We supply kits to robot clubs, schools and hobby shops, and want a small walking robot in human form.
Our customers will build it, program it and show it at events.

1. It has seventeen powered axes. It walks, turns, stands on one leg, bows, squats and waves on smooth indoor floors at 10 to 35 °C.
2. Every axis uses the servo that we already stock. Its case is 41 x 21 x 32 mm, or 35 over the output crown. It has a 25-tooth output 6 mm across, and a 6 mm boss on the same axis behind. It weighs 47 g, travels 180° at up to 430°/s, and gives 0.98 N m at stall, half of that for lasting work. It takes 9 to 12 V, and 1.2 A at stall.
3. Without tools in its hands and with its arms down, it is at most 400 mm tall and 220 mm wide. It weighs at most 1.5 kg.
4. Each hand carries 0.1 kg at full reach.
5. For festivals it pounds rice dough with a mallet. The mortar is 160 mm across and 150 mm high. The blow lands at least 40 mm below the rim, with the handle clear of it.
6. It runs from a 10.8 V NiMH pack, to suit our charger, and walks for 8 minutes on a charge. The pack is changed without tools.
7. It takes our radio receiver (24 x 18 x 10 mm) and a PC lead with a 3.5 mm mono plug. It leaves connections for five more servos and two sensors. One switch cuts all power.
8. It will fall often. Customers replace single servos and broken parts with ordinary hand tools.
9. We need 2,000 a year. All but servos, pack and radio should cost us about US$160 a kit.
10. The maker is a small sheet-metal and plastics shop. Its moulds take two side slides at most, and it can't weld thin aluminium.

**Design reasoning**

**What the servos must hold**

1. I plan for 1.3 kg plus 0.1 kg in a hand, about 14 N, and hold lasting torques to 0.49 N m, half of stall. I allow 70 g for each arm link.
   - Hip roll, on one leg: 9.81 x (0.74 kg x 0.025 + 0.29 kg x 0.050) = 0.32 N m. The first mass is trunk, head and arms; the second is the free leg.
   - Hip pitch, in a full bow on both feet: 0.74 x 9.81 x 0.09 / 2 = 0.33 N m.
   - Knee, crouched by 30° on one leg: it stands 30 mm ahead of the ankle, so 1.2 x 9.81 x 0.030 = 0.35 N m.
   - Ankles: 14 N x 0.035 = 0.49 N m, so motions keep the weight within 35 mm of their axes.
   - Shoulder, arm level: 9.81 x (0.1 x 0.1395 + 0.07 x 0.1395 + 0.07 x 0.057) = 0.27 N m. The elbow needs about 0.14 N m.

   These sums leave little room, so I keep the links short.

**Sharing out seventeen axes**

2. Each leg gets five: hip roll and pitch, knee, ankle pitch and roll. Each arm gets three, and the head one. Yaw at the hips would cost both elbows. The robot turns by sliding its smooth soles instead.

3. From the floor up, the steps are 18, 44, 59, 57, 44 and 70 mm to the shoulders, then 59 to the top of the head: about 350 mm. The soles are 58 x 98 mm and stand 13 mm apart, so the weight shifts only a little to lie over one foot.

**One joint, fourteen times**

4. A leg hung on the output alone would tip it with 14 N x 21.5 mm = 0.3 N m at every step. So a yoke grips the servo on both sides: on a horn at the output, and on an idler that turns on the rear boss. Fourteen joints are built this way. The shoulder pitch servos have their backs to the battery, which leaves no room for a second cheek. They and the head use a disc horn.

5. Hips and ankles each need two axes at right angles. A special cross with intersecting axes would be shorter, but needs its own tools. Two yokes screwed base to base put the axes 44 mm apart, and one mould serves all fourteen yokes. The cost aim decides this.

6. The yoke is PA6-GF30, with 4 mm walls and 39 mm between its cheeks. At stall a cheek bends edgewise at its channel: 980 N mm / 140 mm³ = 7 MPa. Two slides form the holes in the cheeks, which is all that the maker's moulds take.

7. Play in a leg's five joints would add up at the foot. Each horn's arm is therefore a wedge with flanks at 15°, drawn into a matching channel by one screw. Bolted faces are clocked by two pegs with 0.05 mm of play, 14.4 mm apart: 0.2° either way as drawn, before tolerances.

**Limbs without a weld**

8. Thighs, upper arms and forearms share one bracket of 1 mm 5052-H32. Its side wings have tabs that are screwed behind the end wall, which makes a box without welding.

9. The shin holds two servos. In line, with both long sides between the axes, they would need over 62 mm. I lay the knee servo forward and stand the ankle servo below it. That gives 59 mm and leaves the back of the knee free to fold to 130°. A U-shaped frame screws to both sides of both servos.

**A battery between the shoulders**

10. Two sheet frames hold the trunk's servos between them, 32 mm apart inside. There are 33 mm between the shoulder brackets. Nine AA cells in three columns are about 40 mm wide. Nine AAA cells in square rows, with their tray, need 35. Nested columns need 32.3 with the tray, so I choose those.

11. The pack holds 800 mAh. I estimate 4 A when walking. On 85% of the rating that gives 0.68 / 4 = 0.17 h, or 10 minutes. The cells lose 4 A x 0.27 ohm = 1.1 V, which leaves 9.7 V before the leads; the servos need 9. From (10.8 - 9) / 0.27 = 6.7 A on, and sooner as the cells empty, they get less. So the peaks of walking must be measured, and motions slowed or a pack of lower resistance chosen if they pass that.

12. Seventeen stalled servos would ask for 20.4 A. A 6 A resettable strap in the pack and a 10 A fuse protect the power lead. A transistor on the board switches the current, so the small slide switch carries only 1 mA. Switch and PC jack face upward behind the neck, where no fall lands on them.

**Leads across moving joints**

13. Leg leads run up the outside, under guides on the yokes. At the hip and knee three leads stack to 3.6 mm under a 4.3 mm gap. Ties inside the backpack are too wide for its slots and take any pull off the plugs.

**The mallet**

14. A gripping hand would need an eighteenth servo. The hands are fixed, and the 6 mm handle is glued to a wedge that is keyed between the right hand's fingers and held by two screws. With the arm forward and out and the knees slightly bent, the handle is level, its underside about 9 mm above the rim. The head's face is about 100 mm above the floor.

**Making**

- Stamped 5052: servo brackets (12,000 a year), shoulder brackets, toe and heel angles (4,000 each).
- Laser-cut and folded 5052: front and back frames, left and right shin frames. At 2,000 of each, this saves four sets of dies.
- Moulded: yokes in PA6-GF30; horns and idlers in acetal; guides in PA6; soles, wrists, tray, board base, covers of board and chest in ABS; hands and top cover in PC, for toughness.
- Turned: acetal posts and spacer, pine mallet head.
- Sawn: the mallet's beech handle, and its ABS wedge, which is then milled.
- Bought: servos, pack, receiver, switch, jack, connectors, pins and screws. The controller is a four-layer board.

**Assembly**

1. Screw yokes and wrist blocks to their brackets first, while the screws inside can be reached. Then screw the servos into brackets, shins and feet. Set each to neutral, and fit horn and idler.
2. Build crosses, limbs and feet, and join them into whole legs and arms.
3. Mount hip servos, spacer, shoulders and board base on the back frame. Pass the power lead through its window and close the trunk with the front frame.
4. Fit the tray, the hips' horns and idlers, and the head, then screw on the legs and arms.
5. Fit the board, plug in and tie the leads, and close the backpack.
6. Snap in the pack, plug it in, pin on the chest cowl, and screw on the mallet.

For service, a yoke comes off with its cheek screws. Once its idler is off too, and in the foot the heel angle, a limb's servo leaves its bracket alone. For those in the trunk, the board base and the front frame come off first.

**Check against the brief**

1. Seventeen axes: met. Bowing, squatting, waving and standing on one leg stay within 0.49 N m at rest. Walking, and turning on sliding soles, are to be tested at 10 and 35 °C; marching may bring the hip roll to about 0.48.
2. Stock servo: met, on all axes.
3. Size: met, about 350 mm tall of 400 allowed, and about 195 wide of 220, over the leads at the elbows. Mass: met, about 1.3 kg of 1.5.
4. 0.1 kg at full reach: the servos hold it when upright on two feet, but the fixed hands don't grip, so it must be tied on. Missed on one leg with the load stretched out over the free side: the hip then needs at least 0.32 + 0.24 = 0.56 N m, which it can give only briefly. So motions on one leg must be marked as such, and once the customer sets a hand as loaded, the controller must keep that arm down in those that lift the leg on its side. This asks 0.32 + 9.81 x 0.1 x 0.109 = 0.43 N m of the hip. Missed too in a full bow with both loads stretched past the head: each hip pitch needs at least 0.33 + 9.81 x 0.1 x 0.2535 = 0.58 N m, so loaded arms must stay down there as well. None of these rules is in the model yet. The buyer must say whether a tied-on load, and full reach only when upright on two feet, are enough.
5. Mallet: met by geometry, about 50 mm below the rim where 40 is asked, with the handle 9 mm above it.
6. 10.8 V: met. Walking time: 10 minutes by calculation, to be tested at 35 °C, where the warm strap holds less than its 6 A; if it opens, the pack needs a larger one. Pack change without tools: met.
7. Connections: met, with seven spare servo ports and three sensor inputs. The switch cuts everything.
8. Falls: to be tested. I take 100 g, which makes the pack press with 113 N; the cowl's ribs, posts and pins must first be worked out for that. Single replacement: met.
9. Cost: not costed; the parts must be priced against the US$160 before moulds are ordered. The shared yoke and bracket and the laser-cut frames serve it.
10. Maker's limits: met, with two slides at most and no welds.

Trade-offs, and what they leave open:

- The shoulder pitch outputs carry about 0.3 N m of tilt with a loaded arm stretched out. Whether they bear it stays open until the servo's maker states a limit; if that is lower, the shoulder needs a second bearing.
- There are no brakes, so the robot sags when switched off.
- Wedge and channel must be matched closely when the moulds are tried.
- A foot can meet the body with the knee far bent and either the hip back or the toes down, well before these reach their ends. Once a knee is bent past 60°, the controller must therefore let that leg's hip go no further back and its toes no further down than when standing, and roll its ankle by 10° at most. The joint ranges in the model don't include this yet. At 60°, with the hip fully back and the ankle fully down and rolled, the heel is still 57 mm behind the hip's pitch axis, and the backpack ends at 53.

design.py (build123d, millimetres) builds the pieces and their assembly, and ends with product, the parts list, where each made piece names the folder of its shop programs. Its other words: bodies: what moves as one, the first standing still; joins: how the copies of a body hold; joints: a tree, each at 0 in the pose drawn; stops: copies that meet at the end of a range; cables: drawn only; order: each copy with the way it comes from, and how far; show: about six seconds of the product at work; yearly: how many are made in a year; spec: the ratings, loads, sizes and flows of such a product; drives: what moves each axis; tools: tool points with their payload; balances: it walks, flies, swims or balances. Part 1 of 3:

FILE: design.py
"""It faces -y; its left is +x."""
import math
from collections import namedtuple

from build123d import *


# Skeleton
ROLL_Z = 18  # ankle roll axis above the floor
HIP_X = 25  # half the distance between the legs
WAIST = 70  # hip roll axes below the shoulder axis
SHOULDER_X = 79  # half the distance between the shoulder roll axes
SHIN_L = 55  # ankle below the knee, along the shin's front
THIGH_TILT, SHIN_TILT, ARM_TILT = 7, 21, 2  # the standing pose

# Sheet, screws and draft
SHEET, BEND_R, RELIEF, CORNER = 1, 1, 0.5, 1.5
M2, CLEAR, WIDE, PILOT = 2, 2.2, 2.4, 1.6  # 2 mm screws: thread, clearance hole, the same across bends, pilot in plastic
M26, CLEAR_26, PILOT_26 = 2.6, 2.9, 2.1  # the same for 2.6 mm screws
COLLAR_H = 0.8  # drawn collar of a tapped hole: all that its metal gives, for four and a half threads
CLINCH_HOLE, CLINCH_D, CLINCH_H = 4.25, 6.35, 1.5  # self-clinching nut S-M2-1
SHEAR_D, SHEAR_H, SHEAR_HOLE = 2.5, 0.6, 2.7  # half-sheared dowel, and its hole
SEAT_D, SEAT_DEPTH = 4.3, 0.5  # recess for a low screw head
WALL, DRAFT = 1.5, 1

# Servo KRS-788HV: z runs along the shaft toward the horn, x along the case
SERVO_L, SERVO_W, SERVO_H = 41, 21, 32
SERVO_NEAR = 10  # shaft from the end where the lead leaves
SERVO_FAR = SERVO_L - SERVO_NEAR
SERVO_MID = SERVO_L / 2 - SERVO_NEAR
FACE = SERVO_H / 2  # gear cover and bottom from the middle
CROWN_D, CROWN_H, GEAR_D, GEAR_X = 15, 3, 11, 11
SEAMS = (-11, 7)
LABEL_L, LABEL_W, LABEL_X = 11, 16, 23.5
CASE_SCREW, CASE_CLEAR, CASE_PILOT, CASE_HEAD = 1.7, 1.9, 1.3, (3, 0.6)  # the idler's arm sweeps over these heads
CASE_HOLES = [(SERVO_MID + x, y) for x in (-17.5, 17.5) for y in (-7.5, 7.5)]
FAR_HOLES = CASE_HOLES[2:]  # out of the horn's sweep: these take short screws from the gear side too
PIVOT_D, PIVOT_END = 6, 20.5  # the idler's boss under the case
SHAFT_D, SHAFT_FOOT, SHOULDER_Z = 8, 11, 17.8
SPLINE_D, SPLINE_ROOT, SPLINE_TEETH, SPLINE_LEAD = 6, 5.4, 25, 0.3
GROMMET = (1.5, 5.4, 3.2)  # where the lead leaves
STALL, STALL_AMPS, SPEED, VOLTS = 0.98, 1.2, 430, 10.8  # N m, A, degrees a second, the pack's voltage

# Horns and idlers
HORN_UNDER, HORN_TOP, IDLER_UNDER = 19.2, 21.8, 18.4  # from the servo's middle
HUB_D, HEAD_SEAT, IDLER_STEP, HEAD_ROOM = 9.4, 20.6, 20.3, 7.4
SPLINE_TIGHT = 0.03  # on diameter: a horn is pressed onto the spline, and has no play on it
ARM_SCREW = 10.5  # the screw in each cheek, from the axis
ARM_W, ARM_L, ARM_NOSE = 10, 13, 5.2  # the arm's top: width at the axis, length behind it and before it
FLANK, ARM_TAPER, ARM_ROOM = 15, 2, 0.2  # the arm is a wedge: lean of its flanks, their taper in plan, room above it
ARM_PAD_D = 4.4  # a pad fills that room under the screw's head: the cheek is clamped on it as the flanks close
DISC_D, DISC_TOP = 20, 23.5

# Butt joints: two pegs on a yoke, a wrist block or the top cover locate and clock it in two holes of its mate
PEG_HOLE, PEG_PLAY, PEG_H, PEG_LEAD = 1.8, 0.05, 1, 0.3
PEG_SLOT = 2.2  # one hole of the disc horn is this long, along the line of the pegs: acetal shrinks more than its mates
PEGS = [(k * 6, k * 4) for k in (1, -1)]
CROSSED_PEGS = [(v, u) for u, v in PEGS]  # as a mate that is turned square meets them

# Yoke: its base lies at -x
YOKE_L, YOKE_W, YOKE_OUT, YOKE_WALL = 22, 16, 23.5, 4
YOKE_IN = YOKE_OUT - YOKE_WALL
YOKE_CORNER, YOKE_GUSSET = (5, 7.5), (2.5, 4)  # chamfers outside and inside: along the cheek, along the base
YOKE_DRAFT, YOKE_EYE = 0.6, 5
YOKE_MOUTH = 3.3  # where the channel in each cheek opens
YOKE_HOLE = 5.5  # four holes in the base, from its middle
DIMPLE_X, DIMPLE = 17.5, (5, 6, 1.5)  # recess in each cheek
POCKET_Z, POCKET = 11.5, (11, 5.5, 2.2)  # two pockets in the base
GUIDE_L, GUIDE_GAP, GUIDE_WALL, GUIDE_POST = 25, 4.3, 1.2, 4.8

# Brackets
END_WALL = SERVO_FAR + 3  # room for tabs, collars and screw heads
TAB_GAP, TAB_LOW, TAB_L = 0.15, 4, 7.5  # the wings' tabs swing in behind the end wall, and stop short of its collars when overbent
TAB_IN = END_WALL - SHEET - TAB_GAP
LINK = END_WALL + SHEET + YOKE_L  # upper arm and thigh, axis to axis
RAIL_H, WING_H, WING_L, END_H = 7, 25, 15, 26
SHIN_SET = SERVO_FAR - SERVO_W / 2  # ankle ahead of the knee, square to the shin's front
BAND_W, BAND_DROP, SHIN_PLAY = 18, 15.5, 0.15
TOE_W, TOE_L, TOE_HOLE, HEEL_L = 52, 16, 8.4, 14
SOLE_W, SOLE_L, SOLE_AHEAD, SOLE_CORNER = 58, 98, 47, 8
SOLE_T, SOLE_RIM, SOLE_PAD, SOLE_SEAT = 2, 6, 3.5, 1.8  # floor, rim, pads and the seats of the screws
SOLE_SCREWS = (16, 26)

# Wrist and hand: x runs down the forearm, y outward, z forward
WRIST_L, WRIST_W, WRIST_D, WRIST_TOP = 27, 15, 20, 4
HAND_SCREWS = (11, 20)
PALM_T, PALM_START, FINGER_ROOT, FINGER_W = 1.8, 6, 41, 5.2
CURL_AT, CURL_R, CURL, FINGERTIP = 50, 7, 75, 5
THUMB_L, THUMB_W = 15, 15

# Trunk: its origin lies in the middle of the shoulder axis
FRAME_Y = FACE + SHEET  # outer faces of the frames
FRAME_W, FRAME_TOP, FRAME_SIDE = 92, 13, -34
WAIST_W, WAIST_Z = 2 * HIP_X + SERVO_W, -41
NOTCH_TOP, TONGUE_Z, TONGUE_W, TONGUE_L, TONGUE_TILT = -47, -64, 27, 19, 30
SKIRT_TOP, SKIRT_BEND, SKIRT_H, SKIRT_L = -42, 15, 29, 14
PITCH_X = SHOULDER_X - YOKE_L - DISC_TOP  # middle of the shoulder pitch servos
FRAME_SCREW_X, FRAME_SCREW_Z = 30.5, (4, -19)  # frames to shoulder brackets, beside the pack
CARRIER_SCREW_Z = (-2, -25)  # pack tray and board base have screws of their own
DOWEL_X, DOWEL_Z, SHOULDER_FLANGE = 23, (5, -26), 15.5
SPACER_D, SPACER_Z = 8, -55
TOP_T, TOP_SCREW, TOP_FLANGE = 2, (37, 10), 10
LOOP_X, LOOP_H, LOOP_T = 47.5, 11, 2.6
LEAD_SLOT = (18.5, 13, 6)  # in the top cover: middle, length, width
LEAD_Z, LINER_T = 5.5, 1.1  # where the leads pass the back frame, in a window that the board base lines
LEAD_WINDOW = [(8, 0), (16, 4), (16, 7.3)]  # half of it, as (x, z): the pack lead's plug goes through its middle

# Chest cowl: a raised band between two swept wings. Profiles run from chin to collar, as (y, z)
BAND_PROFILE = [(-31, -45), (-47, -35), (-47, -5), (-28, 15)]
WING_PROFILE = [(-31, -41.5), (-43.5, -34), (-43.5, -5.5), (-26, 14)]  # beside the band
COWL_KNEE, COWL_X, COWL_SIDE, COWL_RISE = 21, 47, -33, 3.5  # wing root and tip, y at the tip, rise of the upper crease
COWL_EDGE, COWL_DRAFT = 2.5, 2
POST_X, POST_Z, POST_D, NOSE_D = 37, 4.5, 8, 5
SEAT_Y, SCOOP_W = -25.5, 13
PIN_WIRE, PIN_L = 1, 15
NOSE_L = WALL + 4.5
CELL_D, CELL_L, PACK_Z = 10.5, 44.5, -18  # nine AAA cells (IEC HR03) lie fore and aft round the middle one
PACK_R, PACK_L = CELL_D / 2 + 0.1, CELL_L + 1  # over the sleeve, and over the tabs and end caps
PACK_EDGE, PACK_DIP, PACK_LEAD = 0.8, 0.6, 3.5  # the sleeve's edge, its dip between two cells, and the lead from its front end
WELL_DEPTH, WELL_T, WELL_DRAFT = 26, 1.2, 0.6  # the tray's well reaches through the front frame, between the shoulder brackets
WELL_GAP, SHUT_OFF = 14, 4  # an opening in each side of it clears the case screws' heads; lean of the steel that forms it
TRAY_PLAY, TRAY_RIM, TRAY_W, TRAY_LEAD = 0.25, 2.8, 48, 0.6  # room and rim round the pack, width of the flange, lead-in
HOOK_W, HOOK_T, HOOK_BARB, HOOK_NOSE, HOOK_LEAN = 6, 1.3, 0.7, 3.5, 0.5  # a hook is this wide at its tip, and leans in so far from its root
RIB_T, RIB_X, RIB_Y, RIB_PLAY, RIB_LEAD = 1, 11, -30.5, 0.5, 20  # in the cowl: room before the pack, and the angle of the lead-in
SOCKET_Z, SOCKET_EAR = 4, 8

# Backpack: its origin lies on the back frame, z runs backward and y up
BASE_W, BASE_H, BASE_Z, BASE_FOOT = 70, 62, -14.5, 3
BASE_FLOOR = BASE_FOOT + WALL
BOARD_W, BOARD_H, BOARD_T, BOARD_CORNER, BOARD_Y, BOARD_LIFT = 35, 45, 1.6, 1.5, -5, 3
BOARD_HOLES = [(x, y) for x in (-14.5, 14.5) for y in (-19.5, 19.5)]
PIN_PITCH, PORTS, BANK_X, AUX_PORTS, AUX_Y = 2.54, 12, 13, 5, -17.5
INLET_XY, CONTROL_XY = (-3.6, 13.8), (5.4, 13.6)  # on the board: headers for the pack and the switch
PIN_W, PIN_HOLE, CONTACT_GRIP = 0.64, 1, 0.03
HEADER_H, PIN_UP, PIN_TAIL, PLUG_H = 2.5, 6, 3, 14
COVER_D, COVER_R, COVER_EAR, EAR_W, EAR_T = 31.5, 4, (38, -14), 7, 2
LEG_SLOT, ARM_SLOT, HEAD_SLOT = (26, 8), (2.6, 6), (24, 4.5)  # in the cover: place along the wall, width
LANE, TIE_W, TIE_T, TIE_HEAD = 1.3, 2.5, 0.9, 3.5  # leads side by side, and the ties round them
PANEL_Y, PANEL_X, PANEL_H, PANEL_LEAN = 28.5, (-16.5, 29.5), 18, 0.5  # upright on the base's top edge, for switch and PC jack
GUSSET_T, GUSSET_L = 1.2, 5
SWITCH, SWITCH_XY, SWITCH_EAR, SWITCH_TAG, SWITCH_TRAVEL, LEVER = (15, 7, 7), (-3, 12), 9.5, 2, 3, 3
JACK_XY, JACK_HOLE = (23.5, 11), 6.2
RECEIVER, RECEIVER_XY = (10, 24, 18), (23.2, 4)
CORE_D, POWER_D = 1.2, 1.8  # one wire of a flat servo lead (26 AWG), and of the pack's (18 AWG, thin wall)

# Two-pin connectors: the header's shroud, how deep the plug goes in and how far it stands out, then the pins, how tight their sprung contacts sit, and the wire
Connector = namedtuple("Connector", "length width height depth grip pitch pin tight tail hole wire")
XT30 = Connector(10.2, 5.2, 9, 6, 6, 5, 2, CONTACT_GRIP, 1.6, 1.8, POWER_D)
JST_PH = Connector(5.9, 4.5, 6, 4, 2, 2, 0.7, 0.01, 0.6, 0.8, CORE_D)

# Mallet
HANDLE_D, HANDLE_L, HANDLE_BUTT = 6, 250, 52
HANDLE_OUT, HANDLE_DIP, MALLET_ROLL, GRIP_X = 25, 19, 10, 47.5
WEDGE_AT, WEDGE, GRIP_GAP, GLUE = (39.5, 1), (20, 16), 1.7, 0.05  # the handle's seat in the hand
PALM_HOLES, WEDGE_PILOT_L = [(32.5, -4), (38.5, 5)], 5.5  # for the wedge's screws
KEY_W, KEY_H = 2.25, 1.5  # two keys of the wedge sit tight between the fingers
MALLET_D, MALLET_L, MALLET_EYE, MALLET_IN = (26, 20), 80, 19, 22


def sin(degrees):
    return math.sin(math.radians(degrees))


def cos(degrees):
    return math.cos(math.radians(degrees))


def tan(degrees):
    return math.tan(math.radians(degrees))


def rounded(*points, r=CORNER):
    """A polygon with round corners; a third number on a point is its own radius."""
    with BuildSketch(mode=Mode.PRIVATE) as outline:
        with BuildLine():
            Polyline(*[p[:2] for p in points], close=True)
        make_face()
        for x, y, radius in ((*p, r)[:3] for p in points):
            if radius:
                fillet(outline.vertices().sort_by_distance((x, y, 0))[0], radius)
    face = outline.sketch.face()
    return face if face.normal_at().Z > 0 else -face


def twin(*points, r=CORNER):
    """The same, symmetric about its y axis."""
    return rounded(*points, *((-p[0], *p[1:]) for p in reversed(points) if p[0]), r=r)


def bend(root, width, angle=90):
    """The bend of a flange. root lies on the inside of the sheet: x along the bend, y toward the flange."""
    section = Face.make_rect(width, SHEET, Plane(root.origin - root.z_dir * SHEET / 2, root.x_dir, root.y_dir))
    return Solid.revolve(section, angle, Axis(root.origin + root.z_dir * BEND_R, root.x_dir))


def flange(root, angle=90):
    """The inside of the flange beyond that bend."""
    return Plane(root.location * Pos(0, 0, BEND_R) * Rot(angle, 0, 0) * Pos(0, 0, -BEND_R))


def tab(width, length):
    """A plain flange with round outer corners."""
    return twin((width / 2, 0, 0), (width / 2, length))


def collars(plane, points):
    """Drawn collars for M2 threads, on the inside of the sheet."""
    return [plane * Pos(*p) * Solid.make_cylinder((M2 + SHEET) / 2, COLLAR_H) for p in points]


def bores(plane, points, d, collar=COLLAR_H):
    """Holes through a sheet and its collars."""
    return [plane * Pos(*p, -SHEET) * Solid.make_cylinder(d / 2, SHEET + collar) for p in points]


def spline(tight=0.0):
    """The servo's 25-tooth output spline, so much smaller across."""
    step = 180 / SPLINE_TEETH
    radii = [((SPLINE_ROOT if k % 2 else SPLINE_D) - tight) / 2 for k in range(2 * SPLINE_TEETH)]
    return Face(Wire.make_polygon([(r * cos(k * step), r * sin(k * step)) for k, r in enumerate(radii)]))


def arm_wedge(under, top=HORN_TOP, nose=ARM_NOSE):
    """The arm of a horn or idler. The cheek's screw draws its leaning flanks into a channel of the same shape, which leaves no play."""
    side = [(x, ARM_W / 2 + x * tan(ARM_TAPER)) for x in (-ARM_L, nose - 1.7)] + [(nose, ARM_W / 4)]
    plan = rounded(*[(x, -y) for x, y in side], *reversed(side), r=1)
    with BuildPart(mode=Mode.PRIVATE) as wedge:
        extrude(Pos(0, 0, under) * Face(plan.outer_wire().offset_2d((HORN_TOP - under) * tan(FLANK))), top - under, taper=FLANK)
        split(bisect_by=Plane.YZ.offset(nose + 0.25), keep=Keep.BOTTOM)  # a flat for the gate
    return wedge.part


def arm_pad():
    """The pad on such an arm, with a lead-in for the cheek that slides over it."""
    return Pos(-ARM_SCREW, 0, HORN_TOP) * Solid.make_cone(ARM_PAD_D / 2 + ARM_ROOM, ARM_PAD_D / 2, ARM_ROOM)


def pegs(seat, points):
    """Two pegs with a lead-in, standing on this plane."""
    with BuildPart(mode=Mode.PRIVATE) as peg:
        Cylinder((PEG_HOLE - PEG_PLAY) / 2, PEG_H, align=UP)
        chamfer(peg.faces().sort_by(Axis.Z)[-1].edges(), PEG_LEAD)
    return [seat * Pos(*p) * peg.part for p in points]


UP = (Align.CENTER, Align.CENTER, Align.MIN)
DOWN = (Align.CENTER, Align.CENTER, Align.MAX)


# ---------------------------------------------------------------- the joint: servo, horn, idler, yoke


def make_servo_case():
    with BuildPart() as case:
        with BuildSketch():
            with Locations((SERVO_MID, 0)):
                RectangleRounded(SERVO_L, SERVO_W, 1.5)
        extrude(amount=FACE, both=True)
        chamfer(case.faces().filter_by(Plane.XY).edges(), 0.7)
        with BuildSketch(*[Plane.XY.offset(z) for z in SEAMS]):  # bottom, middle and gear cover
            with Locations((SERVO_MID, 0)):
                Rectangle(SERVO_L + 1, SERVO_W + 1)
                RectangleRounded(SERVO_L - 0.5, SERVO_W - 0.5, 1.25, mode=Mode.SUBTRACT)
        extrude(amount=0.3, mode=Mode.SUBTRACT)
        with BuildSketch(Plane.XY.offset(FACE)):  # crown over the output gear and the last pinion
            Circle(CROWN_D / 2)
            SlotCenterPoint((GEAR_X / 2, 0), (GEAR_X, 0), GEAR_D)
        extrude(amount=CROWN_H)
        chamfer(case.faces().sort_by(Axis.Z)[-1].edges(), 0.5)
        with Locations((LABEL_X, 0, FACE)):
            Box(LABEL_L, LABEL_W, 0.4, mode=Mode.SUBTRACT)
        with Locations((0, 0, FACE + CROWN_H)):
            CounterBoreHole(SHAFT_D / 2 + 0.05, HUB_D / 2 + 0.3, FACE + CROWN_H - SHOULDER_Z + 0.3, FACE + CROWN_H - SHAFT_FOOT)
        Cylinder(PIVOT_D / 2, PIVOT_END, align=DOWN)
        chamfer(case.faces().sort_by(Axis.Z)[0].edges(), 0.3)
        with Locations(Plane.YX.offset(PIVOT_END)):
            Hole(PILOT_26 / 2, 8)
        with Locations(*[Location((x, y, -FACE), (180, 0, 0)) for x, y in CASE_HOLES]):
            CounterBoreHole(CASE_PILOT / 2, CASE_CLEAR / 2, FACE + SEAMS[1], SERVO_H)
        with Locations((-SERVO_NEAR + 0.5, 0, SEAMS[0])):
            Box(GROMMET[0] + 0.5, *GROMMET[1:], align=(Align.MAX, Align.CENTER, Align.CENTER))
    return case.part


def make_servo_output():
    with BuildPart() as output:
        extrude(Pos(0, 0, SHOULDER_Z) * spline(), PIVOT_END - SHOULDER_Z)
        with Locations((0, 0, PIVOT_END)):  # the lead-in for the horn
            Cone(SPLINE_D, SPLINE_D / 2 - SPLINE_LEAD, SPLINE_D / 2 + SPLINE_LEAD, align=DOWN, mode=Mode.INTERSECT)
        with Locations((0, 0, SHAFT_FOOT)):
            Cylinder(SHAFT_D / 2, SHOULDER_Z - SHAFT_FOOT, align=UP)
        with Locations((0, 0, PIVOT_END)):
            Hole(PILOT_26 / 2, 8)
    return output.part


def make_arm_horn():
    with BuildPart() as horn:
        add([arm_wedge(HORN_UNDER), arm_pad()])
        with Locations((0, 0, HORN_UNDER)):
            Cylinder(HUB_D / 2, HORN_UNDER - SHOULDER_Z, align=DOWN)
            with Locations((-ARM_SCREW, 0)):
                Cylinder(2.2, HORN_UNDER - SHOULDER_Z, align=DOWN)
        with Locations((0, 0, HORN_TOP)):
            Hole(HEAD_ROOM / 2, HORN_TOP - HEAD_SEAT)
            with Locations((-ARM_SCREW, 0)):
                Hole(PILOT / 2)
        extrude(spline(SPLINE_TIGHT), HORN_TOP, mode=Mode.SUBTRACT)
    return horn.part


def make_disc_horn():
    with BuildPart() as horn:
        with BuildSketch(Plane.XY.offset(DISC_TOP)):
            Circle(DISC_D / 2)
        extrude(amount=HORN_UNDER - DISC_TOP, taper=DRAFT)
        with Locations((0, 0, HORN_UNDER)):
            Cylinder(HUB_D / 2, HORN_UNDER - SHOULDER_Z, align=DOWN)
        with BuildSketch(Plane.XY.offset(DISC_TOP)):
            with Locations(PEGS[1]):
                SlotOverall(PEG_SLOT, PEG_HOLE, rotation=math.degrees(math.atan2(PEGS[1][1], PEGS[1][0])))
        extrude(amount=-PEG_H - 0.5, mode=Mode.SUBTRACT)
        with Locations((0, 0, DISC_TOP)):
            with Locations(PEGS[0]):
                Hole(PEG_HOLE / 2, PEG_H + 0.5)
            with GridLocations(0, 2 * YOKE_HOLE, 1, 2):
                Hole(PILOT / 2)
            Hole(HEAD_ROOM / 2, DISC_TOP - HEAD_SEAT)
        extrude(spline(SPLINE_TIGHT), HORN_TOP, mode=Mode.SUBTRACT)
    return horn.part


def make_idler():
    with BuildPart() as idler:
        add([arm_wedge(IDLER_UNDER), arm_pad()])
        with Locations((0, 0, IDLER_UNDER)):
            Cylinder(HUB_D / 2, IDLER_UNDER - FRAME_Y - 0.2, align=DOWN)
        with Locations((0, 0, HORN_TOP)):
            CounterBoreHole(PIVOT_D / 2 + 0.1, HEAD_ROOM / 2, HORN_TOP - IDLER_STEP)
            with Locations((-ARM_SCREW, 0)):
                Hole(PILOT / 2)
    return idler.part


YOKE_FLOOR, YOKE_LEAN = YOKE_L - YOKE_WALL, tan(YOKE_DRAFT)
YOKE_TIP = YOKE_W / 2 - YOKE_FLOOR * YOKE_LEAN


def yoke_gap():
    """The room between the cheeks, and in each cheek the channel for the arm of a horn or idler, whose taper leads it in"""
    past = YOKE_TIP + 1
    with BuildPart(mode=Mode.PRIVATE) as gap:
        add(arm_wedge(HORN_UNDER, HORN_TOP + 0.7, past))
        with Locations((YOKE_MOUTH, 0, HORN_UNDER)):
            Box(YOKE_TIP, 2 * past, YOKE_WALL, align=(Align.MIN, Align.CENTER, Align.MIN))
        split(bisect_by=Plane((-ARM_L, 0, HORN_TOP + ARM_ROOM), z_dir=(-YOKE_LEAN, 0, 1)), keep=Keep.BOTTOM)
        mirror(about=Plane.XY)
        fork = twin((YOKE_IN - YOKE_GUSSET[1], -YOKE_FLOOR, 2), (YOKE_IN, YOKE_GUSSET[0] - YOKE_FLOOR, 2), (YOKE_IN + (YOKE_TIP + YOKE_FLOOR) * YOKE_LEAN, past, 0))
        extrude(Plane.ZX * fork, 2 * YOKE_W, both=True)
    return gap.part


def cheek_holes(length=YOKE_WALL):
    """Eye, screw hole and recess of one cheek."""
    with BuildPart(mode=Mode.PRIVATE) as holes:
        with Locations((0, 0, HORN_TOP - 1)):
            Cylinder(YOKE_EYE / 2, length, align=UP)
            with Locations((-ARM_SCREW, 0)):
                Cylinder(CLEAR / 2, length, align=UP)
        with Locations((-ARM_SCREW, 0, YOKE_OUT - SEAT_DEPTH)):
            Cylinder(SEAT_D / 2, length, align=UP)
        with BuildSketch(Plane.XY.offset(YOKE_OUT - DIMPLE[2])):
            with Locations((-DIMPLE_X, 0)):
                RectangleRounded(*DIMPLE[:2], 1.5)
        extrude(amount=length)
    return holes.part


def make_yoke():
    side = [(0, YOKE_TIP), (-YOKE_FLOOR, YOKE_W / 2), (-YOKE_L, YOKE_W / 2 - YOKE_WALL * YOKE_LEAN)]  # widest at the mould's parting
    seat = Plane.ZY.offset(YOKE_L)
    with BuildPart() as yoke:
        with BuildSketch():
            Circle(YOKE_TIP)
            Polygon(*side, *[(x, -y) for x, y in reversed(side)], align=None)
        extrude(amount=YOKE_OUT)
        fillet(yoke.faces().sort_by(Axis.Z)[-1].edges().filter_by(lambda e: e.center().X > 1 - YOKE_L), 0.8)
        chamfered = twin((YOKE_OUT - YOKE_CORNER[1], -YOKE_L, 3), (YOKE_OUT, YOKE_CORNER[0] - YOKE_L, 3), (YOKE_OUT, YOKE_TIP + 1, 0))
        extrude(Plane.ZX * chamfered, YOKE_W, both=True, mode=Mode.INTERSECT)
        add(cheek_holes(), mode=Mode.SUBTRACT)
        with BuildSketch(Plane.YZ.offset(-YOKE_L)):
            with Locations((0, POCKET_Z)):
                RectangleRounded(*POCKET[:2], 1.5)
        extrude(amount=POCKET[2], mode=Mode.SUBTRACT)
        mirror(about=Plane.XY)
        add(yoke_gap(), mode=Mode.SUBTRACT)
        with Locations(Plane.YZ.offset(-YOKE_FLOOR)):  # two yokes cross with each clearance hole over a pilot
            with GridLocations(0, 2 * YOKE_HOLE, 1, 2):
                Hole(CLEAR / 2, YOKE_WALL)
            with GridLocations(2 * YOKE_HOLE, 0, 2, 1):
                Hole(PILOT / 2, YOKE_WALL)
        add(pegs(seat, CROSSED_PEGS))
        with Locations(seat):  # for the other yoke's pegs
            with Locations(*PEGS):
                Hole(PEG_HOLE / 2, PEG_H + 0.5)
    return yoke.part


def make_cable_guide():
    top, middle = GUIDE_GAP + GUIDE_WALL, (YOKE_W - GUIDE_L) / 2
    with BuildPart() as guide:
        with BuildSketch(Plane.XY.offset(GUIDE_GAP)):
            with Locations((middle, 0)):
                RectangleRounded(GUIDE_L, YOKE_W, 5)
        extrude(amount=GUIDE_WALL)
        fillet(guide.faces().sort_by(Axis.Z)[-1].edges(), 0.6)
        with BuildSketch(Plane.XY.offset(GUIDE_GAP)):  # lips keep the leads in
            with Locations((middle, 0)):
                with GridLocations(0, YOKE_W - GUIDE_WALL, 1, 2):
                    Rectangle(GUIDE_L - 11, GUIDE_WALL)
            with Locations((0, 0), (-ARM_SCREW, 0)):
                Circle(GUIDE_POST / 2 + 0.15)
        extrude(amount=-GUIDE_GAP, taper=DRAFT)
        Cylinder(GUIDE_POST / 2, 1, align=DOWN)  # spigot in the cheek's eye
        with Locations((-ARM_SCREW, 0)):
            Cylinder(SEAT_D / 2 - 0.1, SEAT_DEPTH, align=DOWN)
        with Locations((0, 0, top)):
            Hole(1.4)
            with Locations((-ARM_SCREW, 0)):
                Hole(CLEAR / 2)
    return guide.part


# ---------------------------------------------------------------- limbs

BOTTOM = Plane.XY.offset(-FACE)  # where a bracket lies on a servo
EDGE = SERVO_W / 2 - RELIEF  # half the width of a plate under a servo


def make_servo_bracket():
    start, stop, root = 2 - SERVO_NEAR, SERVO_FAR, END_WALL - BEND_R
    side = Plane(((start + stop) / 2, SERVO_W / 2, -FACE), (1, 0, 0), (0, 0, 1))
    end = Plane((root, 0, -FACE), (0, -1, 0), (0, 0, 1))
    half, axis = (stop - start) / 2, FACE - BEND_R
    tip, middle = half + TAB_IN - BEND_R - stop, (TAB_LOW + WING_H) / 2
    corner = Plane(flange(side).location * Pos(tip, middle) * Rot(0, 0, -90))
    with BuildPart() as bracket:
        edge = [(-SERVO_NEAR, EDGE, 1), (start, EDGE, RELIEF), (start, SERVO_W / 2, 0), (stop, SERVO_W / 2, 0), (stop, EDGE, RELIEF), (root, EDGE, 0)]
        extrude(BOTTOM * rounded(*[(x, -y, r) for x, y, r in edge], *reversed(edge)), -SHEET)
        add(bend(side, 2 * half))
        wing = rounded((-half, 0, 0), (half, 0, 0), (half, TAB_LOW, RELIEF), (tip, TAB_LOW, 0), (tip, WING_H, 0),
                       (half - WING_L, WING_H), (half - WING_L, RAIL_H), (-half, RAIL_H))
        extrude(flange(side) * wing, -SHEET)
        add(bend(corner, WING_H - TAB_LOW))  # the screws tie each wing to the end wall, which makes a box of the bracket
        extrude(flange(corner) * tab(WING_H - TAB_LOW, TAB_L), -SHEET)
        add(bores(flange(corner), [(middle - axis, SERVO_W / 2 - YOKE_HOLE)], WIDE), mode=Mode.SUBTRACT)
        mirror(about=Plane.XZ)
        add(bend(end, 2 * EDGE))
        extrude(flange(end) * tab(2 * EDGE, END_H), -SHEET)
        tapped = [(0, axis - YOKE_HOLE), (0, axis + YOKE_HOLE)]
        add(collars(flange(end), tapped))
        add(bores(flange(end), tapped, M2) + bores(flange(end), [(-YOKE_HOLE, axis), (YOKE_HOLE, axis)], CLEAR), mode=Mode.SUBTRACT)
        add(bores(flange(end), [(-y, axis + z) for y, z in PEGS], PEG_HOLE, 0), mode=Mode.SUBTRACT)
        add(bores(BOTTOM, CASE_HOLES, CASE_CLEAR) + bores(BOTTOM, [(0, 0)], PIVOT_D + 0.2), mode=Mode.SUBTRACT)
    return bracket.part


def shin_plate(knee, ankle, reach):
    """One side of the shin frame. The servos slide into two open notches of these half widths, which end so far past the axes."""
    front, back, foot = SERVO_FAR - RELIEF, SHIN_SET - EDGE, -SHIN_L - SERVO_NEAR
    top, bottom, near = BAND_W / 2 - BAND_DROP, -BAND_W / 2 - BAND_DROP, -SERVO_NEAR
    tip, root = 0.8, min(knee - 0.1, 5)
    return rounded(
        (near, EDGE, tip), (near, knee, tip), (reach, knee, root), (reach, -knee, root), (near, -knee, tip), (near, -EDGE, tip),
        (-1, -EDGE, 4), (back, -28, 6), (back, foot, tip), (SHIN_SET - ankle, foot, tip), (SHIN_SET - ankle, reach - SHIN_L, root),
        (SHIN_SET + ankle, reach - SHIN_L, root), (SHIN_SET + ankle, foot, tip), (front, foot, tip),
        (front, bottom, RELIEF), (SERVO_FAR, bottom, 0), (SERVO_FAR, top, 0), (front, top, RELIEF), (front, EDGE))


def shin_holes(holes):
    """These holes of the knee's servo, and of the ankle's."""
    return holes + [(SHIN_SET - y, x - SHIN_L) for x, y in holes]


def make_left_shin_frame():
    outer = Plane((SERVO_FAR, -BAND_DROP, -FACE), (0, -1, 0), (0, 0, 1))
    band = SERVO_H + SHIN_PLAY - 2 * BEND_R
    inner = Plane(flange(outer).location * Pos(0, band))
    pivot, crown = PIVOT_D / 2 + 0.15, CROWN_D / 2 + 0.3
    with BuildPart() as frame:
        extrude(BOTTOM * shin_plate(pivot, pivot, pivot), -SHEET)
        add([bend(outer, BAND_W), bend(inner, BAND_W)])
        with BuildSketch(flange(outer)):
            Rectangle(BAND_W, band, align=(Align.CENTER, Align.MIN))
        extrude(amount=-SHEET)
        extrude(Plane.XY.offset(FACE + SHIN_PLAY) * shin_plate(crown, crown, GEAR_X + GEAR_D / 2 + 0.5), SHEET)
        add(bores(BOTTOM, shin_holes(CASE_HOLES), CASE_CLEAR), mode=Mode.SUBTRACT)
        add(bores(Plane.XY.offset(FACE + SHIN_PLAY + SHEET), shin_holes(FAR_HOLES), CLEAR), mode=Mode.SUBTRACT)  # both plates are screwed to both servos
    return frame.part


def make_right_shin_frame():
    with BuildPart() as frame:
        add(mirror(make_left_shin_frame(), about=Plane.XZ, mode=Mode.PRIVATE))
    return frame.part


ANGLE_ROOT = SOLE_PAD + SHEET + BEND_R  # height at which toe and heel angles turn upright
ANGLE_HOLES = [(x, SOLE_SCREWS[1] - FRAME_Y - BEND_R) for x in (-SOLE_SCREWS[0], SOLE_SCREWS[0])]
ANGLE_PLATE = Plane.XZ.offset(FRAME_Y)
ANGLE_BEND = Plane((0, -FRAME_Y, ANGLE_ROOT), (-1, 0, 0), (0, -1, 0))


def make_toe_angle():
    half, top = TOE_W / 2, ROLL_Z + SERVO_W / 2
    with BuildPart() as toe:
        extrude(ANGLE_PLATE * twin((half, ANGLE_ROOT, 0), (half, ANGLE_ROOT + 4, 4), (SERVO_L / 2, top - 5, 4), (SERVO_L / 2, top)), -SHEET)
        add(bend(ANGLE_BEND, TOE_W))
        extrude(flange(ANGLE_BEND) * twin((half, 0, 0), (half, TOE_L - 3, 2), (half - 3, TOE_L, 2)), -SHEET)
        add(collars(flange(ANGLE_BEND), ANGLE_HOLES))
        add(bores(flange(ANGLE_BEND), ANGLE_HOLES, M2), mode=Mode.SUBTRACT)
        add(bores(ANGLE_PLATE, [(x - SERVO_MID, ROLL_Z + y) for x, y in CASE_HOLES], CASE_CLEAR), mode=Mode.SUBTRACT)
        add(bores(ANGLE_PLATE, [(-SERVO_MID, ROLL_Z), (SERVO_MID, ROLL_Z)], TOE_HOLE), mode=Mode.SUBTRACT)  # either takes the idler's boss
    return toe.part


def make_heel_angle():  # it cradles the servo's crown
    half, ear, cradle = SERVO_L / 2 + 2, SERVO_MID + CROWN_D / 2 + 0.1, ROLL_Z - CROWN_D / 2
    with BuildPart() as heel:
        extrude(ANGLE_PLATE * twin((half, ANGLE_ROOT, 0), (half, ROLL_Z + 4), (ear, ROLL_Z + 4), (ear, cradle, 5)), -SHEET)
        add(bend(ANGLE_BEND, 2 * half))
        extrude(flange(ANGLE_BEND) * tab(2 * half, HEEL_L), -SHEET)
        add(collars(flange(ANGLE_BEND), ANGLE_HOLES))
        add(bores(flange(ANGLE_BEND), ANGLE_HOLES, M2), mode=Mode.SUBTRACT)
    return heel.part


def sole_outline(inset=0.0):
    x, toe, heel, corner = SOLE_W / 2 - inset, inset - SOLE_AHEAD, SOLE_L - SOLE_AHEAD - inset, SOLE_CORNER - 0.6 * inset
    return twin((x - corner, toe), (x, toe + corner), (x, heel - corner), (x - corner, heel), r=6 - inset)


def make_sole():
    with BuildPart() as sole:
        extrude(Pos(0, 0, SOLE_RIM) * sole_outline(), -SOLE_RIM, taper=3)
        fillet(sole.faces().sort_by(Axis.Z)[0].edges(), 1.5)
        extrude(Pos(0, 0, SOLE_RIM) * sole_outline(SOLE_T), SOLE_T - SOLE_RIM, taper=3, mode=Mode.SUBTRACT)
        with Locations((0, 0, SOLE_T)):  # pads and ribs under the angles
            with GridLocations(2 * SOLE_SCREWS[0], 2 * SOLE_SCREWS[1], 2, 2):
                Cylinder(3.9, SOLE_PAD - SOLE_T, align=UP)
            with GridLocations(2 * SOLE_SCREWS[0], 0, 2, 1):
                Box(1.2, 2 * (FRAME_Y + TOE_L - 2), SOLE_PAD - SOLE_T, align=UP)
            with GridLocations(0, 2 * (FRAME_Y + 3), 1, 2):
                Box(TOE_W - 4, 1.2, SOLE_PAD - SOLE_T, align=UP)
        with Locations(Plane.YX):
            with GridLocations(2 * SOLE_SCREWS[1], 2 * SOLE_SCREWS[0], 2, 2):
                CounterBoreHole(WIDE / 2, 2.4, SOLE_SEAT)
    return sole.part


def wrist_waist():
    """The notch in the block's open side."""
    y = -WRIST_W / 2
    with BuildPart(mode=Mode.PRIVATE) as waist:
        extrude(rounded((7, y - 1), (10, y + 3), (WRIST_L - 9, y + 3), (WRIST_L - 6, y - 1), r=0), 2 * WRIST_D, both=True)
    return waist.part


def make_wrist_block():
    closed = Plane.XZ.offset(-WRIST_W / 2)  # the side that carries the hand
    taper = WRIST_W * tan(DRAFT)
    with BuildPart() as block:
        for depth, less in ((0, taper), (WRIST_W, 0)):
            half, end = WRIST_D / 2 - less, WRIST_L - less
            add(closed.offset(depth) * rounded((0, -half, 0), (end, -half), (end, half), (0, half, 0)))
        loft()
        with BuildSketch(closed.offset(WRIST_W)):
            with Locations((WRIST_TOP, 0)):
                RectangleRounded(WRIST_L - WRIST_TOP - WALL, WRIST_D - 2 * WALL, 1, align=(Align.MIN, Align.CENTER))
        extrude(amount=WALL - WRIST_W, taper=DRAFT, mode=Mode.SUBTRACT)
        add(wrist_waist(), mode=Mode.SUBTRACT)
        with BuildSketch(closed.offset(WALL)):  # bosses for the hand's screws
            with Locations(*[(x, 0) for x in HAND_SCREWS]):
                Circle(2.1)
        extrude(amount=4, taper=DRAFT)
        with Locations(closed):
            with Locations(*[(x, 0) for x in HAND_SCREWS]):
                Hole(PILOT / 2)
        with Locations(Plane.ZY):
            with GridLocations(0, 2 * YOKE_HOLE, 1, 2):
                Hole(PILOT / 2, WRIST_TOP + 0.5)
        add(pegs(Plane.ZY, CROSSED_PEGS))
    return block.part


FINGER_GAP = (WRIST_D - 3 * FINGER_W) / 2
FINGER_GAP_Z = (FINGER_W + FINGER_GAP) / 2


def palm_line(depth):
    """Palm and curled fingers, seen from the front, so deep under their inner face."""
    y = WRIST_W / 2 + depth
    with BuildLine(mode=Mode.PRIVATE) as line:
        Line((PALM_START, y), (CURL_AT, y))
        curl = JernArc((CURL_AT, y), (1, 0), CURL_R + depth, -CURL)
        PolarLine(curl @ 1, FINGERTIP, -CURL)
    return line.wire()


def make_left_hand():
    half, root, first = WRIST_D / 2, WRIST_W / 2, WRIST_L + 0.5
    inner, outer, back = palm_line(0), palm_line(PALM_T), Plane.XZ.offset(-root - PALM_T)
    with BuildPart() as hand:
        with BuildSketch():
            with BuildLine():
                add([inner, outer])
                Line(inner @ 0, outer @ 0)
                Line(inner @ 1, outer @ 1)
            make_face()
        extrude(amount=half, both=True)
        with BuildSketch(back):
            with Locations((PALM_START, 0)):
                RectangleRounded(70, WRIST_D, 5, align=(Align.MIN, Align.CENTER))
        extrude(amount=WRIST_W, taper=DRAFT, mode=Mode.INTERSECT)
        for z in (-FINGER_GAP_Z, FINGER_GAP_Z):  # three fingers
            for depth, flare in ((0, 0), (WRIST_W, WRIST_W * tan(DRAFT))):
                with BuildSketch(back.offset(depth)):
                    with Locations((FINGER_ROOT - flare, z)):
                        SlotOverall(40, FINGER_GAP + 2 * flare, align=(Align.MIN, Align.CENTER))
            loft(mode=Mode.SUBTRACT)
        with BuildPart():  # thumb
            lobe = rounded((first, root, 0), (first + 0.5, root - THUMB_L, 5), (first + THUMB_W - 0.5, root - THUMB_L, 7), (first + THUMB_W, root, 0))
            extrude(Pos(0, 0, half) * lobe, -WRIST_D)
            blade = [(root, half - 0.3), (root - THUMB_L - 1, half - 0.6), (root - THUMB_L - 1, half - PALM_T), (root, half - PALM_T - 0.3)]
            extrude(Plane.YZ * rounded(*blade, r=0), CURL_AT, mode=Mode.INTERSECT)
        with Locations(*[Location((x, root, 0), (90, 0, 0)) for x in HAND_SCREWS]):
            Hole(CLEAR / 2, PALM_T)
    return hand.part


def make_right_hand():
    with BuildPart() as hand:
        add(mirror(make_left_hand(), about=Plane.XY, mode=Mode.PRIVATE))
        with Locations(*[Location((x, WRIST_W / 2, z), (90, 0, 0)) for x, z in PALM_HOLES]):
            Hole(CLEAR / 2, PALM_T)
    return hand.part


# ---------------------------------------------------------------- trunk

FRONT = Plane((0, -FACE, 0), (-1, 0, 0), (0, 1, 0))  # inside of the front frame; the back frame is drawn there too, and turned round
FRAME_ROOT = FRAME_TOP - SHEET - BEND_R
FRAME_HOLES = [(k * FRAME_SCREW_X, z) for k in (1, -1) for z in FRAME_SCREW_Z]
CARRIER_HOLES = [(k * FRAME_SCREW_X, z) for k in (1, -1) for z in CARRIER_SCREW_Z]
DOWELS = [(k * DOWEL_X, z) for k in (1, -1) for z in DOWEL_Z]
HIP_TIES = [(k * (HIP_X - FAR_HOLES[1][1]), FAR_HOLES[1][0] - WAIST) for k in (1, -1)]  # the front frame's screws into the hip servos
CHEST = [(FRAME_W / 2, FRAME_ROOT, 0), (FRAME_W / 2, FRAME_SIDE, 3), (WAIST_W / 2 - RELIEF, WAIST_Z + 1, 0.8)]


def top_flange():
    """The flange of either frame that carries the top cover."""
    root = Plane(FRONT.location * Pos(0, FRAME_ROOT))
    holes = [(k * TOP_SCREW[0], FACE - BEND_R - TOP_SCREW[1]) for k in (1, -1)]
    with BuildPart(mode=Mode.PRIVATE) as lip:
        add(bend(root, FRAME_W))
        extrude(flange(root) * tab(FRAME_W, TOP_FLANGE), -SHEET)
        add(bores(flange(root), holes, CLINCH_HOLE), mode=Mode.SUBTRACT)
    return lip.part


def lead_window(grow):
    """The window for the leads, so much larger all round."""
    bore = twin(*LEAD_WINDOW)
    return Face(bore.outer_wire().offset_2d(grow)) if grow else bore


def make_front_frame():
    side, low = WAIST_W / 2, SKIRT_TOP - SKIRT_BEND
    skirt = Plane(FRONT.location * Pos(side, SKIRT_TOP - SKIRT_BEND / 2) * Rot(0, 0, -90))
    tongue = Plane(FRONT.location * Pos(0, TONGUE_Z) * Rot(0, 0, 180))
    with BuildPart() as frame:
        waist = [(side - RELIEF, SKIRT_TOP, RELIEF), (side, SKIRT_TOP, 0), (side, low, 0), (side - RELIEF, low, RELIEF), (side - RELIEF, low - 2, 0.5), (side - 2.5, low - 2, 0.5)]
        notch = [(HIP_X, NOTCH_TOP, 1), (TONGUE_W / 2, TONGUE_Z + 1, 1), (TONGUE_W / 2, TONGUE_Z, 0)]  # round the hip servo's crown
        extrude(FRONT * twin(*CHEST, *waist, *notch), -SHEET)
        add(bend(skirt, SKIRT_BEND))
        half = SKIRT_BEND / 2
        extrude(flange(skirt) * rounded((-half, 0, 0), (half, 0, 0), (half, 2, 1), (SKIRT_H - half, 5), (SKIRT_H - half, SKIRT_L), (-half, SKIRT_L)), -SHEET)
        mirror(about=Plane.YZ)
        add([top_flange(), bend(tongue, TONGUE_W, TONGUE_TILT)])
        extrude(flange(tongue, TONGUE_TILT) * twin((TONGUE_W / 2, 0, 0), (TONGUE_W / 2, TONGUE_L - 6), (TONGUE_W / 2 - 5, TONGUE_L)), -SHEET)
        add(bores(FRONT, FRAME_HOLES + CARRIER_HOLES + [(k * SOCKET_EAR, SOCKET_Z) for k in (1, -1)], WIDE), mode=Mode.SUBTRACT)
        add(bores(FRONT, HIP_TIES, CLEAR) + bores(FRONT, DOWELS, SHEAR_HOLE), mode=Mode.SUBTRACT)
        add(bores(FRONT, [(0, SPACER_Z), (POST_X, POST_Z), (-POST_X, POST_Z)], CLEAR_26), mode=Mode.SUBTRACT)
        with BuildSketch(FRONT):  # for the pack's socket
            with Locations((0, SOCKET_Z)):
                RectangleRounded(XT30.length + 0.4, XT30.width + 0.4, 0.6)
            with Locations((0, PACK_Z)):  # the window that locates the tray's well
                add(pack_outline(WELL_MOUTH + WELL_T + 0.2))
        extrude(amount=-SHEET, mode=Mode.SUBTRACT)
    return frame.part


def make_back_frame():
    side, foot = WAIST_W / 2 - RELIEF, -WAIST - SERVO_NEAR
    with BuildPart() as frame:
        extrude(FRONT * twin(*CHEST, (side, foot, 2), (HIP_X - EDGE, foot, 2), (HIP_X - EDGE, TONGUE_Z, 4)), -SHEET)
        add(top_flange())
        add(bores(FRONT, FRAME_HOLES + CARRIER_HOLES, WIDE) + bores(FRONT, DOWELS, SHEAR_HOLE) + bores(FRONT, [(0, SPACER_Z)], CLEAR_26), mode=Mode.SUBTRACT)
        for x in (HIP_X, -HIP_X):
            add(bores(FRONT, [(x + v, u - WAIST) for u, v in CASE_HOLES], CASE_CLEAR) + bores(FRONT, [(x, -WAIST)], PIVOT_D + 0.3), mode=Mode.SUBTRACT)
        extrude(FRONT * lead_window(LINER_T + 0.2), -SHEET, mode=Mode.SUBTRACT)
    return frame.part


def make_shoulder_bracket():
    half = FACE - SHEET - BEND_R
    side = Plane((SERVO_MID, half, -FACE), (1, 0, 0), (0, 0, 1))
    root = PITCH_X - FACE + BEND_R  # where the flanges begin, in the trunk
    holes = [(-z - SERVO_MID, FRAME_SCREW_X - root) for z in FRAME_SCREW_Z + CARRIER_SCREW_Z]
    dowels = [(-z - SERVO_MID, DOWEL_X - root) for z in DOWEL_Z]
    with BuildPart() as bracket:
        with BuildSketch(BOTTOM):
            with Locations((SERVO_MID, 0)):
                Rectangle(SERVO_L, 2 * half)
        extrude(amount=-SHEET)
        add(bend(side, SERVO_L))
        extrude(flange(side) * tab(SERVO_L, SHOULDER_FLANGE), -SHEET)
        add(collars(flange(side), holes))
        add(bores(flange(side), holes, M2), mode=Mode.SUBTRACT)
        with Locations(flange(side)):  # half-sheared dowels locate it on both frames
            with Locations(*dowels):
                Cylinder(SHEAR_D / 2, SHEET + SHEAR_H, align=DOWN)
                Hole(SHEAR_D / 2, SHEAR_H)
        mirror(about=Plane.XZ)
        add(bores(BOTTOM, CASE_HOLES, CASE_CLEAR) + bores(BOTTOM, [(0, 0)], PIVOT_D + 0.2), mode=Mode.SUBTRACT)
    return bracket.part


SCREW_DEPTH, SPACER_BREAK, NOSE_BREAK = 8, 0.4, 1  # pilots in the spacer, and the chamfers of the spacer and the posts


def make_frame_spacer():
    with BuildPart() as spacer:
        Cylinder(SPACER_D / 2, SERVO_H, align=UP)
        chamfer(spacer.edges().filter_by(GeomType.CIRCLE), SPACER_BREAK)
        with Locations(Plane.YX, Plane.XY.offset(SERVO_H)):
            Hole(PILOT_26 / 2, SCREW_DEPTH)
    return spacer.part


POST_L = -SEAT_Y - WALL - FRAME_Y  # frame to the cowl's inside
PIN_AT, PIN_HOLE_D = POST_L + WALL + PIN_WIRE / 2 + 0.15, PIN_WIRE + 0.2


def make_cowl_post():
    with BuildPart() as post:
        Cylinder(POST_D / 2, POST_L, align=UP)
        Cylinder(NOSE_D / 2, POST_L + NOSE_L, align=UP)
        chamfer(post.faces().sort_by(Axis.Z)[-1].edges(), NOSE_BREAK)
        with Locations(Plane.YX):
            Hole(PILOT_26 / 2, POST_L)
        with Locations(Location((0, 0, PIN_AT), (0, 90, 0))):
            Hole(PIN_HOLE_D / 2)
    return post.part


def loop_window():
    top = FRAME_TOP + TOP_T
    return twin((FRAME_Y - 3.3, top, 0), (FRAME_Y - 4, top + LOOP_H - 2.2, 3))

def make_top_cover():
    top, outer = FRAME_TOP + TOP_T, LOOP_X + LOOP_T / 2 + 0.3
    with BuildPart() as cover:
        with BuildSketch(Plane.XY.offset(FRAME_TOP)):
            RectangleRounded(2 * outer + 0.4, 2 * FRAME_Y, 1)
        extrude(amount=TOP_T)
        with BuildPart() as loops:
            arch = twin((FRAME_Y - 1, top - 1, 0), (FRAME_Y - 2, top + LOOP_H, 5))
            extrude(Plane.YZ.offset(LOOP_X) * arch, LOOP_T, both=True)
            section = twin((LOOP_T / 2 + 0.3, top - 1), (LOOP_T / 2 - 0.2, top + LOOP_H + 1), r=0)
            extrude(Plane.XZ * Pos(LOOP_X, 0) * section, FRAME_Y, both=True, mode=Mode.INTERSECT)
            extrude(Plane.YZ.offset(LOOP_X) * loop_window(), LOOP_T, both=True, mode=Mode.SUBTRACT)
            mirror(about=Plane.YZ)
        with BuildSketch(Plane.XY.offset(top)):
            with GridLocations(2 * LEAD_SLOT[0], 0, 2, 1):  # the shoulder leads turn over here
                RectangleRounded(*LEAD_SLOT[1:], 1.5)
            with GridLocations(2 * TOP_SCREW[0], 2 * TOP_SCREW[1], 2, 2):
                Circle(WIDE / 2)
            with GridLocations(2 * YOKE_HOLE, 0, 2, 1):
                Circle(CLEAR / 2)
        extrude(amount=-TOP_T, mode=Mode.SUBTRACT)
        add(pegs(Plane.XY.offset(top), CROSSED_PEGS))
    return cover.part


def facets(planes, inset, start):
    """The rounded solid behind these planes, each moved in by inset. It begins at x = start, and runs on past the frame."""
    rear = 5 - FRAME_Y
    with BuildPart(mode=Mode.PRIVATE) as body:
        with Locations((start, rear, PACK_Z)):
            Box(120, 50, 100, align=(Align.MIN, Align.MAX, Align.CENTER))
        for point, way in planes:
            split(bisect_by=Plane(point, z_dir=way).offset(-inset), keep=Keep.BOTTOM)
        fillet(body.edges().filter_by(lambda e: e.center().Y < rear - 0.01 and e.center().X > start + 0.01), COWL_EDGE - inset)
    return body.part


def cowl_body(inset):
    """The cowl's outside, or with inset its inside: two wings, the band, and a scoop for each post."""
    lean = tan(COWL_DRAFT)

    def run(profile, sweeps):
        points = [Vector(COWL_KNEE, y, z) for y, z in profile]
        slopes = [(a, (b - a).cross(Vector(sweep)) * -1) for a, b, sweep in zip(points, points[1:], sweeps)]
        return [(points[0], (0, -lean, -1)), *slopes, (points[-1], (0, -lean, 1))]

    reach, back = COWL_X - COWL_KNEE, COWL_SIDE - WING_PROFILE[1][0]
    wing = run(WING_PROFILE, [(reach, back, 0), (reach, back, 0), (reach, back, COWL_RISE)]) + [((COWL_X, COWL_SIDE, 0), (1, -lean, 0))]
    band = run(BAND_PROFILE, [(1, 0, 0)] * 3) + [((k * (COWL_KNEE - 1), BAND_PROFILE[1][0], 0), (k, -4 * lean, 0)) for k in (1, -1)]
    with BuildPart(mode=Mode.PRIVATE) as body:
        add(facets(wing, inset, COWL_KNEE - 5))
        with BuildSketch(Plane.XZ.offset(-SEAT_Y - inset)):
            with Locations((POST_X - SCOOP_W / 2 - inset, POST_Z - SCOOP_W / 2 + 1 - inset)):
                RectangleRounded(30, 30, 3 + inset, align=Align.MIN)
        extrude(amount=20, taper=-5, mode=Mode.SUBTRACT)
        mirror(about=Plane.YZ)
        add(facets(band, inset, -COWL_X))
    return body.part


COLUMN_X, COLUMN_DROP = CELL_D * cos(30), CELL_D / 2  # the outer columns of cells nest against the middle one
CELLS = [(i * COLUMN_X, k * CELL_D - abs(i) * COLUMN_DROP) for i in (-1, 0, 1) for k in (-1, 0, 1)]
PACK_X, PACK_FRONT = COLUMN_X + PACK_R, PACK_L - WELL_DEPTH  # half the pack's width, and how far it stands before the frame
WELL_MOUTH = TRAY_PLAY + WELL_DEPTH * tan(WELL_DRAFT)  # room round the pack where it passes the frame
HOOK_X, HOOK_Z = PACK_X + TRAY_PLAY, PACK_FRONT - PACK_EDGE  # the hook's inner face, and where its barb begins
BARB = (PACK_X - HOOK_BARB, HOOK_Z + TRAY_PLAY + HOOK_BARB)  # its tip: the flank leans 45 degrees, so a hand pulls the pack out
HOOK_TOP, WELL_FOOT = PACK_FRONT + HOOK_NOSE, -WELL_DEPTH - 2 * WELL_T  # the hook's end, and a level past the well's floor


def pack_outline(play):
    """The outline round three columns of three cells in their sleeve, so much larger; y runs up."""
    with BuildSketch(mode=Mode.PRIVATE) as outline:
        Polygon(*[CELLS[k] for k in (0, 6, 8, 5, 2)], align=None)
        offset(amount=PACK_R + play)
    return outline.sketch


def well_body(grow):
    """The inside of the tray's well, or with grow its outside."""
    with BuildPart(mode=Mode.PRIVATE) as body:
        extrude(Pos(0, 0, WALL) * pack_outline(WELL_MOUTH + WALL * tan(WELL_DRAFT) + grow), -WALL - WELL_DEPTH - grow, taper=WELL_DRAFT)
        fillet(body.faces().sort_by(Axis.Z)[0].edges(), WELL_T / 2 + grow)
    return body.part


def hook_plan():
    """A hook and the opening behind it, seen from the side."""
    return Plane.YZ * Pos(-COLUMN_DROP, 0) * twin((WELL_GAP / 2 - WELL_FOOT * tan(SHUT_OFF), WELL_FOOT), (WELL_GAP / 2, 0), (HOOK_W / 2, HOOK_TOP), r=0)


def hook_windows():
    """The openings in the well's sides, and through them the room under each barb, for the steel that forms it."""
    inner, outer = BARB[0] - (BARB[1] - WELL_FOOT) * tan(SHUT_OFF), HOOK_X + 3 * WELL_T
    with BuildPart(mode=Mode.PRIVATE) as windows:
        outline = rounded((inner, WELL_FOOT), (outer, WELL_FOOT), (outer, 0), (HOOK_X + HOOK_LEAN, 0), (HOOK_X, HOOK_Z), BARB, r=0)
        extrude(Plane.XZ * outline, 2 * WELL_GAP, both=True)
        extrude(hook_plan(), FRAME_W, mode=Mode.INTERSECT)
        mirror(about=Plane.YZ)
    return windows.part


def make_pack_tray():  # it keeps the pack off the frame, and holds it while the cowl is off; y runs up
    rows = [z - PACK_Z for z in CARRIER_SCREW_Z]
    with BuildPart() as tray:
        with BuildSketch():  # the flange
            add(pack_outline(TRAY_RIM))
            with Locations((0, sum(rows) / 2)):
                Rectangle(TRAY_W, rows[0] - rows[1])
            with Locations(*[(0, y) for y in rows]):
                SlotCenterToCenter(2 * FRAME_SCREW_X, 5.4)
        extrude(amount=WALL)
        add(well_body(WELL_T))
        add(well_body(0), mode=Mode.SUBTRACT)
        chamfer(tray.faces().sort_by(Axis.Z)[-1].inner_wires()[0].edges(), TRAY_LEAD)
        with BuildPart():  # two hooks snap over the pack's front end
            hook = rounded((BARB[0], 0), (HOOK_X + HOOK_LEAN + WALL, 0), (HOOK_X + HOOK_T - 0.1, HOOK_TOP), (HOOK_X + 0.4, HOOK_TOP), BARB, r=0)
            extrude(Plane.XZ * hook, WELL_GAP, both=True)
            extrude(hook_plan(), FRAME_W, mode=Mode.INTERSECT)
            mirror(about=Plane.YZ)
        add(hook_windows(), mode=Mode.SUBTRACT)
        with Locations(*[(x, z - PACK_Z) for x, z in CARRIER_HOLES]):
            Hole(WIDE / 2)
    return tray.part


def make_chest_cowl():
    with BuildPart() as cowl:
        add(cowl_body(0))
        with BuildPart(mode=Mode.PRIVATE) as ribs:  # they keep the pack in its well
            with BuildSketch(Plane.XZ.offset(-RIB_Y)):
                with Locations((0, PACK_Z)):
                    Rectangle(FRAME_W + 10, RIB_T)
                    with GridLocations(2 * RIB_X, 0, 2, 1):
                        Rectangle(RIB_T, 70)
            extrude(amount=25, taper=-0.5)
            with BuildSketch(Plane.XZ.offset(FRAME_Y + PACK_FRONT + RIB_PLAY)):  # room for the pack and its hooks
                with Locations((0, PACK_Z + CELL_D - COLUMN_DROP + PACK_R + RIB_PLAY)):
                    Rectangle(2 * (HOOK_X + HOOK_T + RIB_PLAY), 4 * CELL_D, align=(Align.CENTER, Align.MAX))
            extrude(amount=-PACK_FRONT, taper=-RIB_LEAD, mode=Mode.SUBTRACT)
        add(cowl_body(WALL) - ribs.part, mode=Mode.SUBTRACT)
        split(bisect_by=Plane.XZ.offset(FRAME_Y))
        with Locations(*[Location((k * POST_X, SEAT_Y, POST_Z), (90, 0, 0)) for k in (1, -1)]):
            Hole(NOSE_D / 2 + 0.15, WALL + 0.1)
    return cowl.part


# ---------------------------------------------------------------- backpack

BOARD_SEAT = BASE_FLOOR + BOARD_LIFT
COVER_TOP = BASE_FLOOR + COVER_D
BASE_HOLES = [(x, z - BASE_Z) for x, z in CARRIER_HOLES]
EAR_HOLES = [(k * COVER_EAR[0], COVER_EAR[1]) for k in (1, -1)]
BANK_PINS = [(i * PIN_PITCH, ((PORTS - 1) / 2 - k) * PIN_PITCH) for k in range(PORTS) for i in (-1, 0, 1)]
AUX_PINS = [((k - (AUX_PORTS - 1) / 2) * PIN_PITCH, i * PIN_PITCH) for k in range(AUX_PORTS) for i in (1, 0, -1)]
PANEL = Plane((0, PANEL_Y, BASE_FLOOR), (-1, 0, 0), (0, cos(PANEL_LEAN), -sin(PANEL_LEAN)))  # its inner face, which leans outward for draft
SWITCH_HOLES = [(SWITCH_XY[0] + k * SWITCH_EAR, SWITCH_XY[1]) for k in (1, -1)]


def pins_of(kind):
    return [(k * kind.pitch / 2, 0) for k in (-1, 1)]


def panel_outline(play=0.0):
    left, right, top, lean = PANEL_X[0] - play, PANEL_X[1] + play, PANEL_H + play, PANEL_H * tan(DRAFT)
    return rounded((left, -0.5, 0), (right, -0.5, 0), (right - lean, top), (left + lean, top))


def ears():
    with BuildSketch(mode=Mode.PRIVATE) as outline:
        with Locations((0, COVER_EAR[1])):
            SlotCenterToCenter(2 * COVER_EAR[0], EAR_W)
    return outline.sketch


def liner_bore():
    with BuildPart(mode=Mode.PRIVATE) as bore:
        extrude(Pos(0, -BASE_Z, -SHEET) * lead_window(0), SHEET + BASE_FLOOR, taper=-DRAFT)
    return bore.part
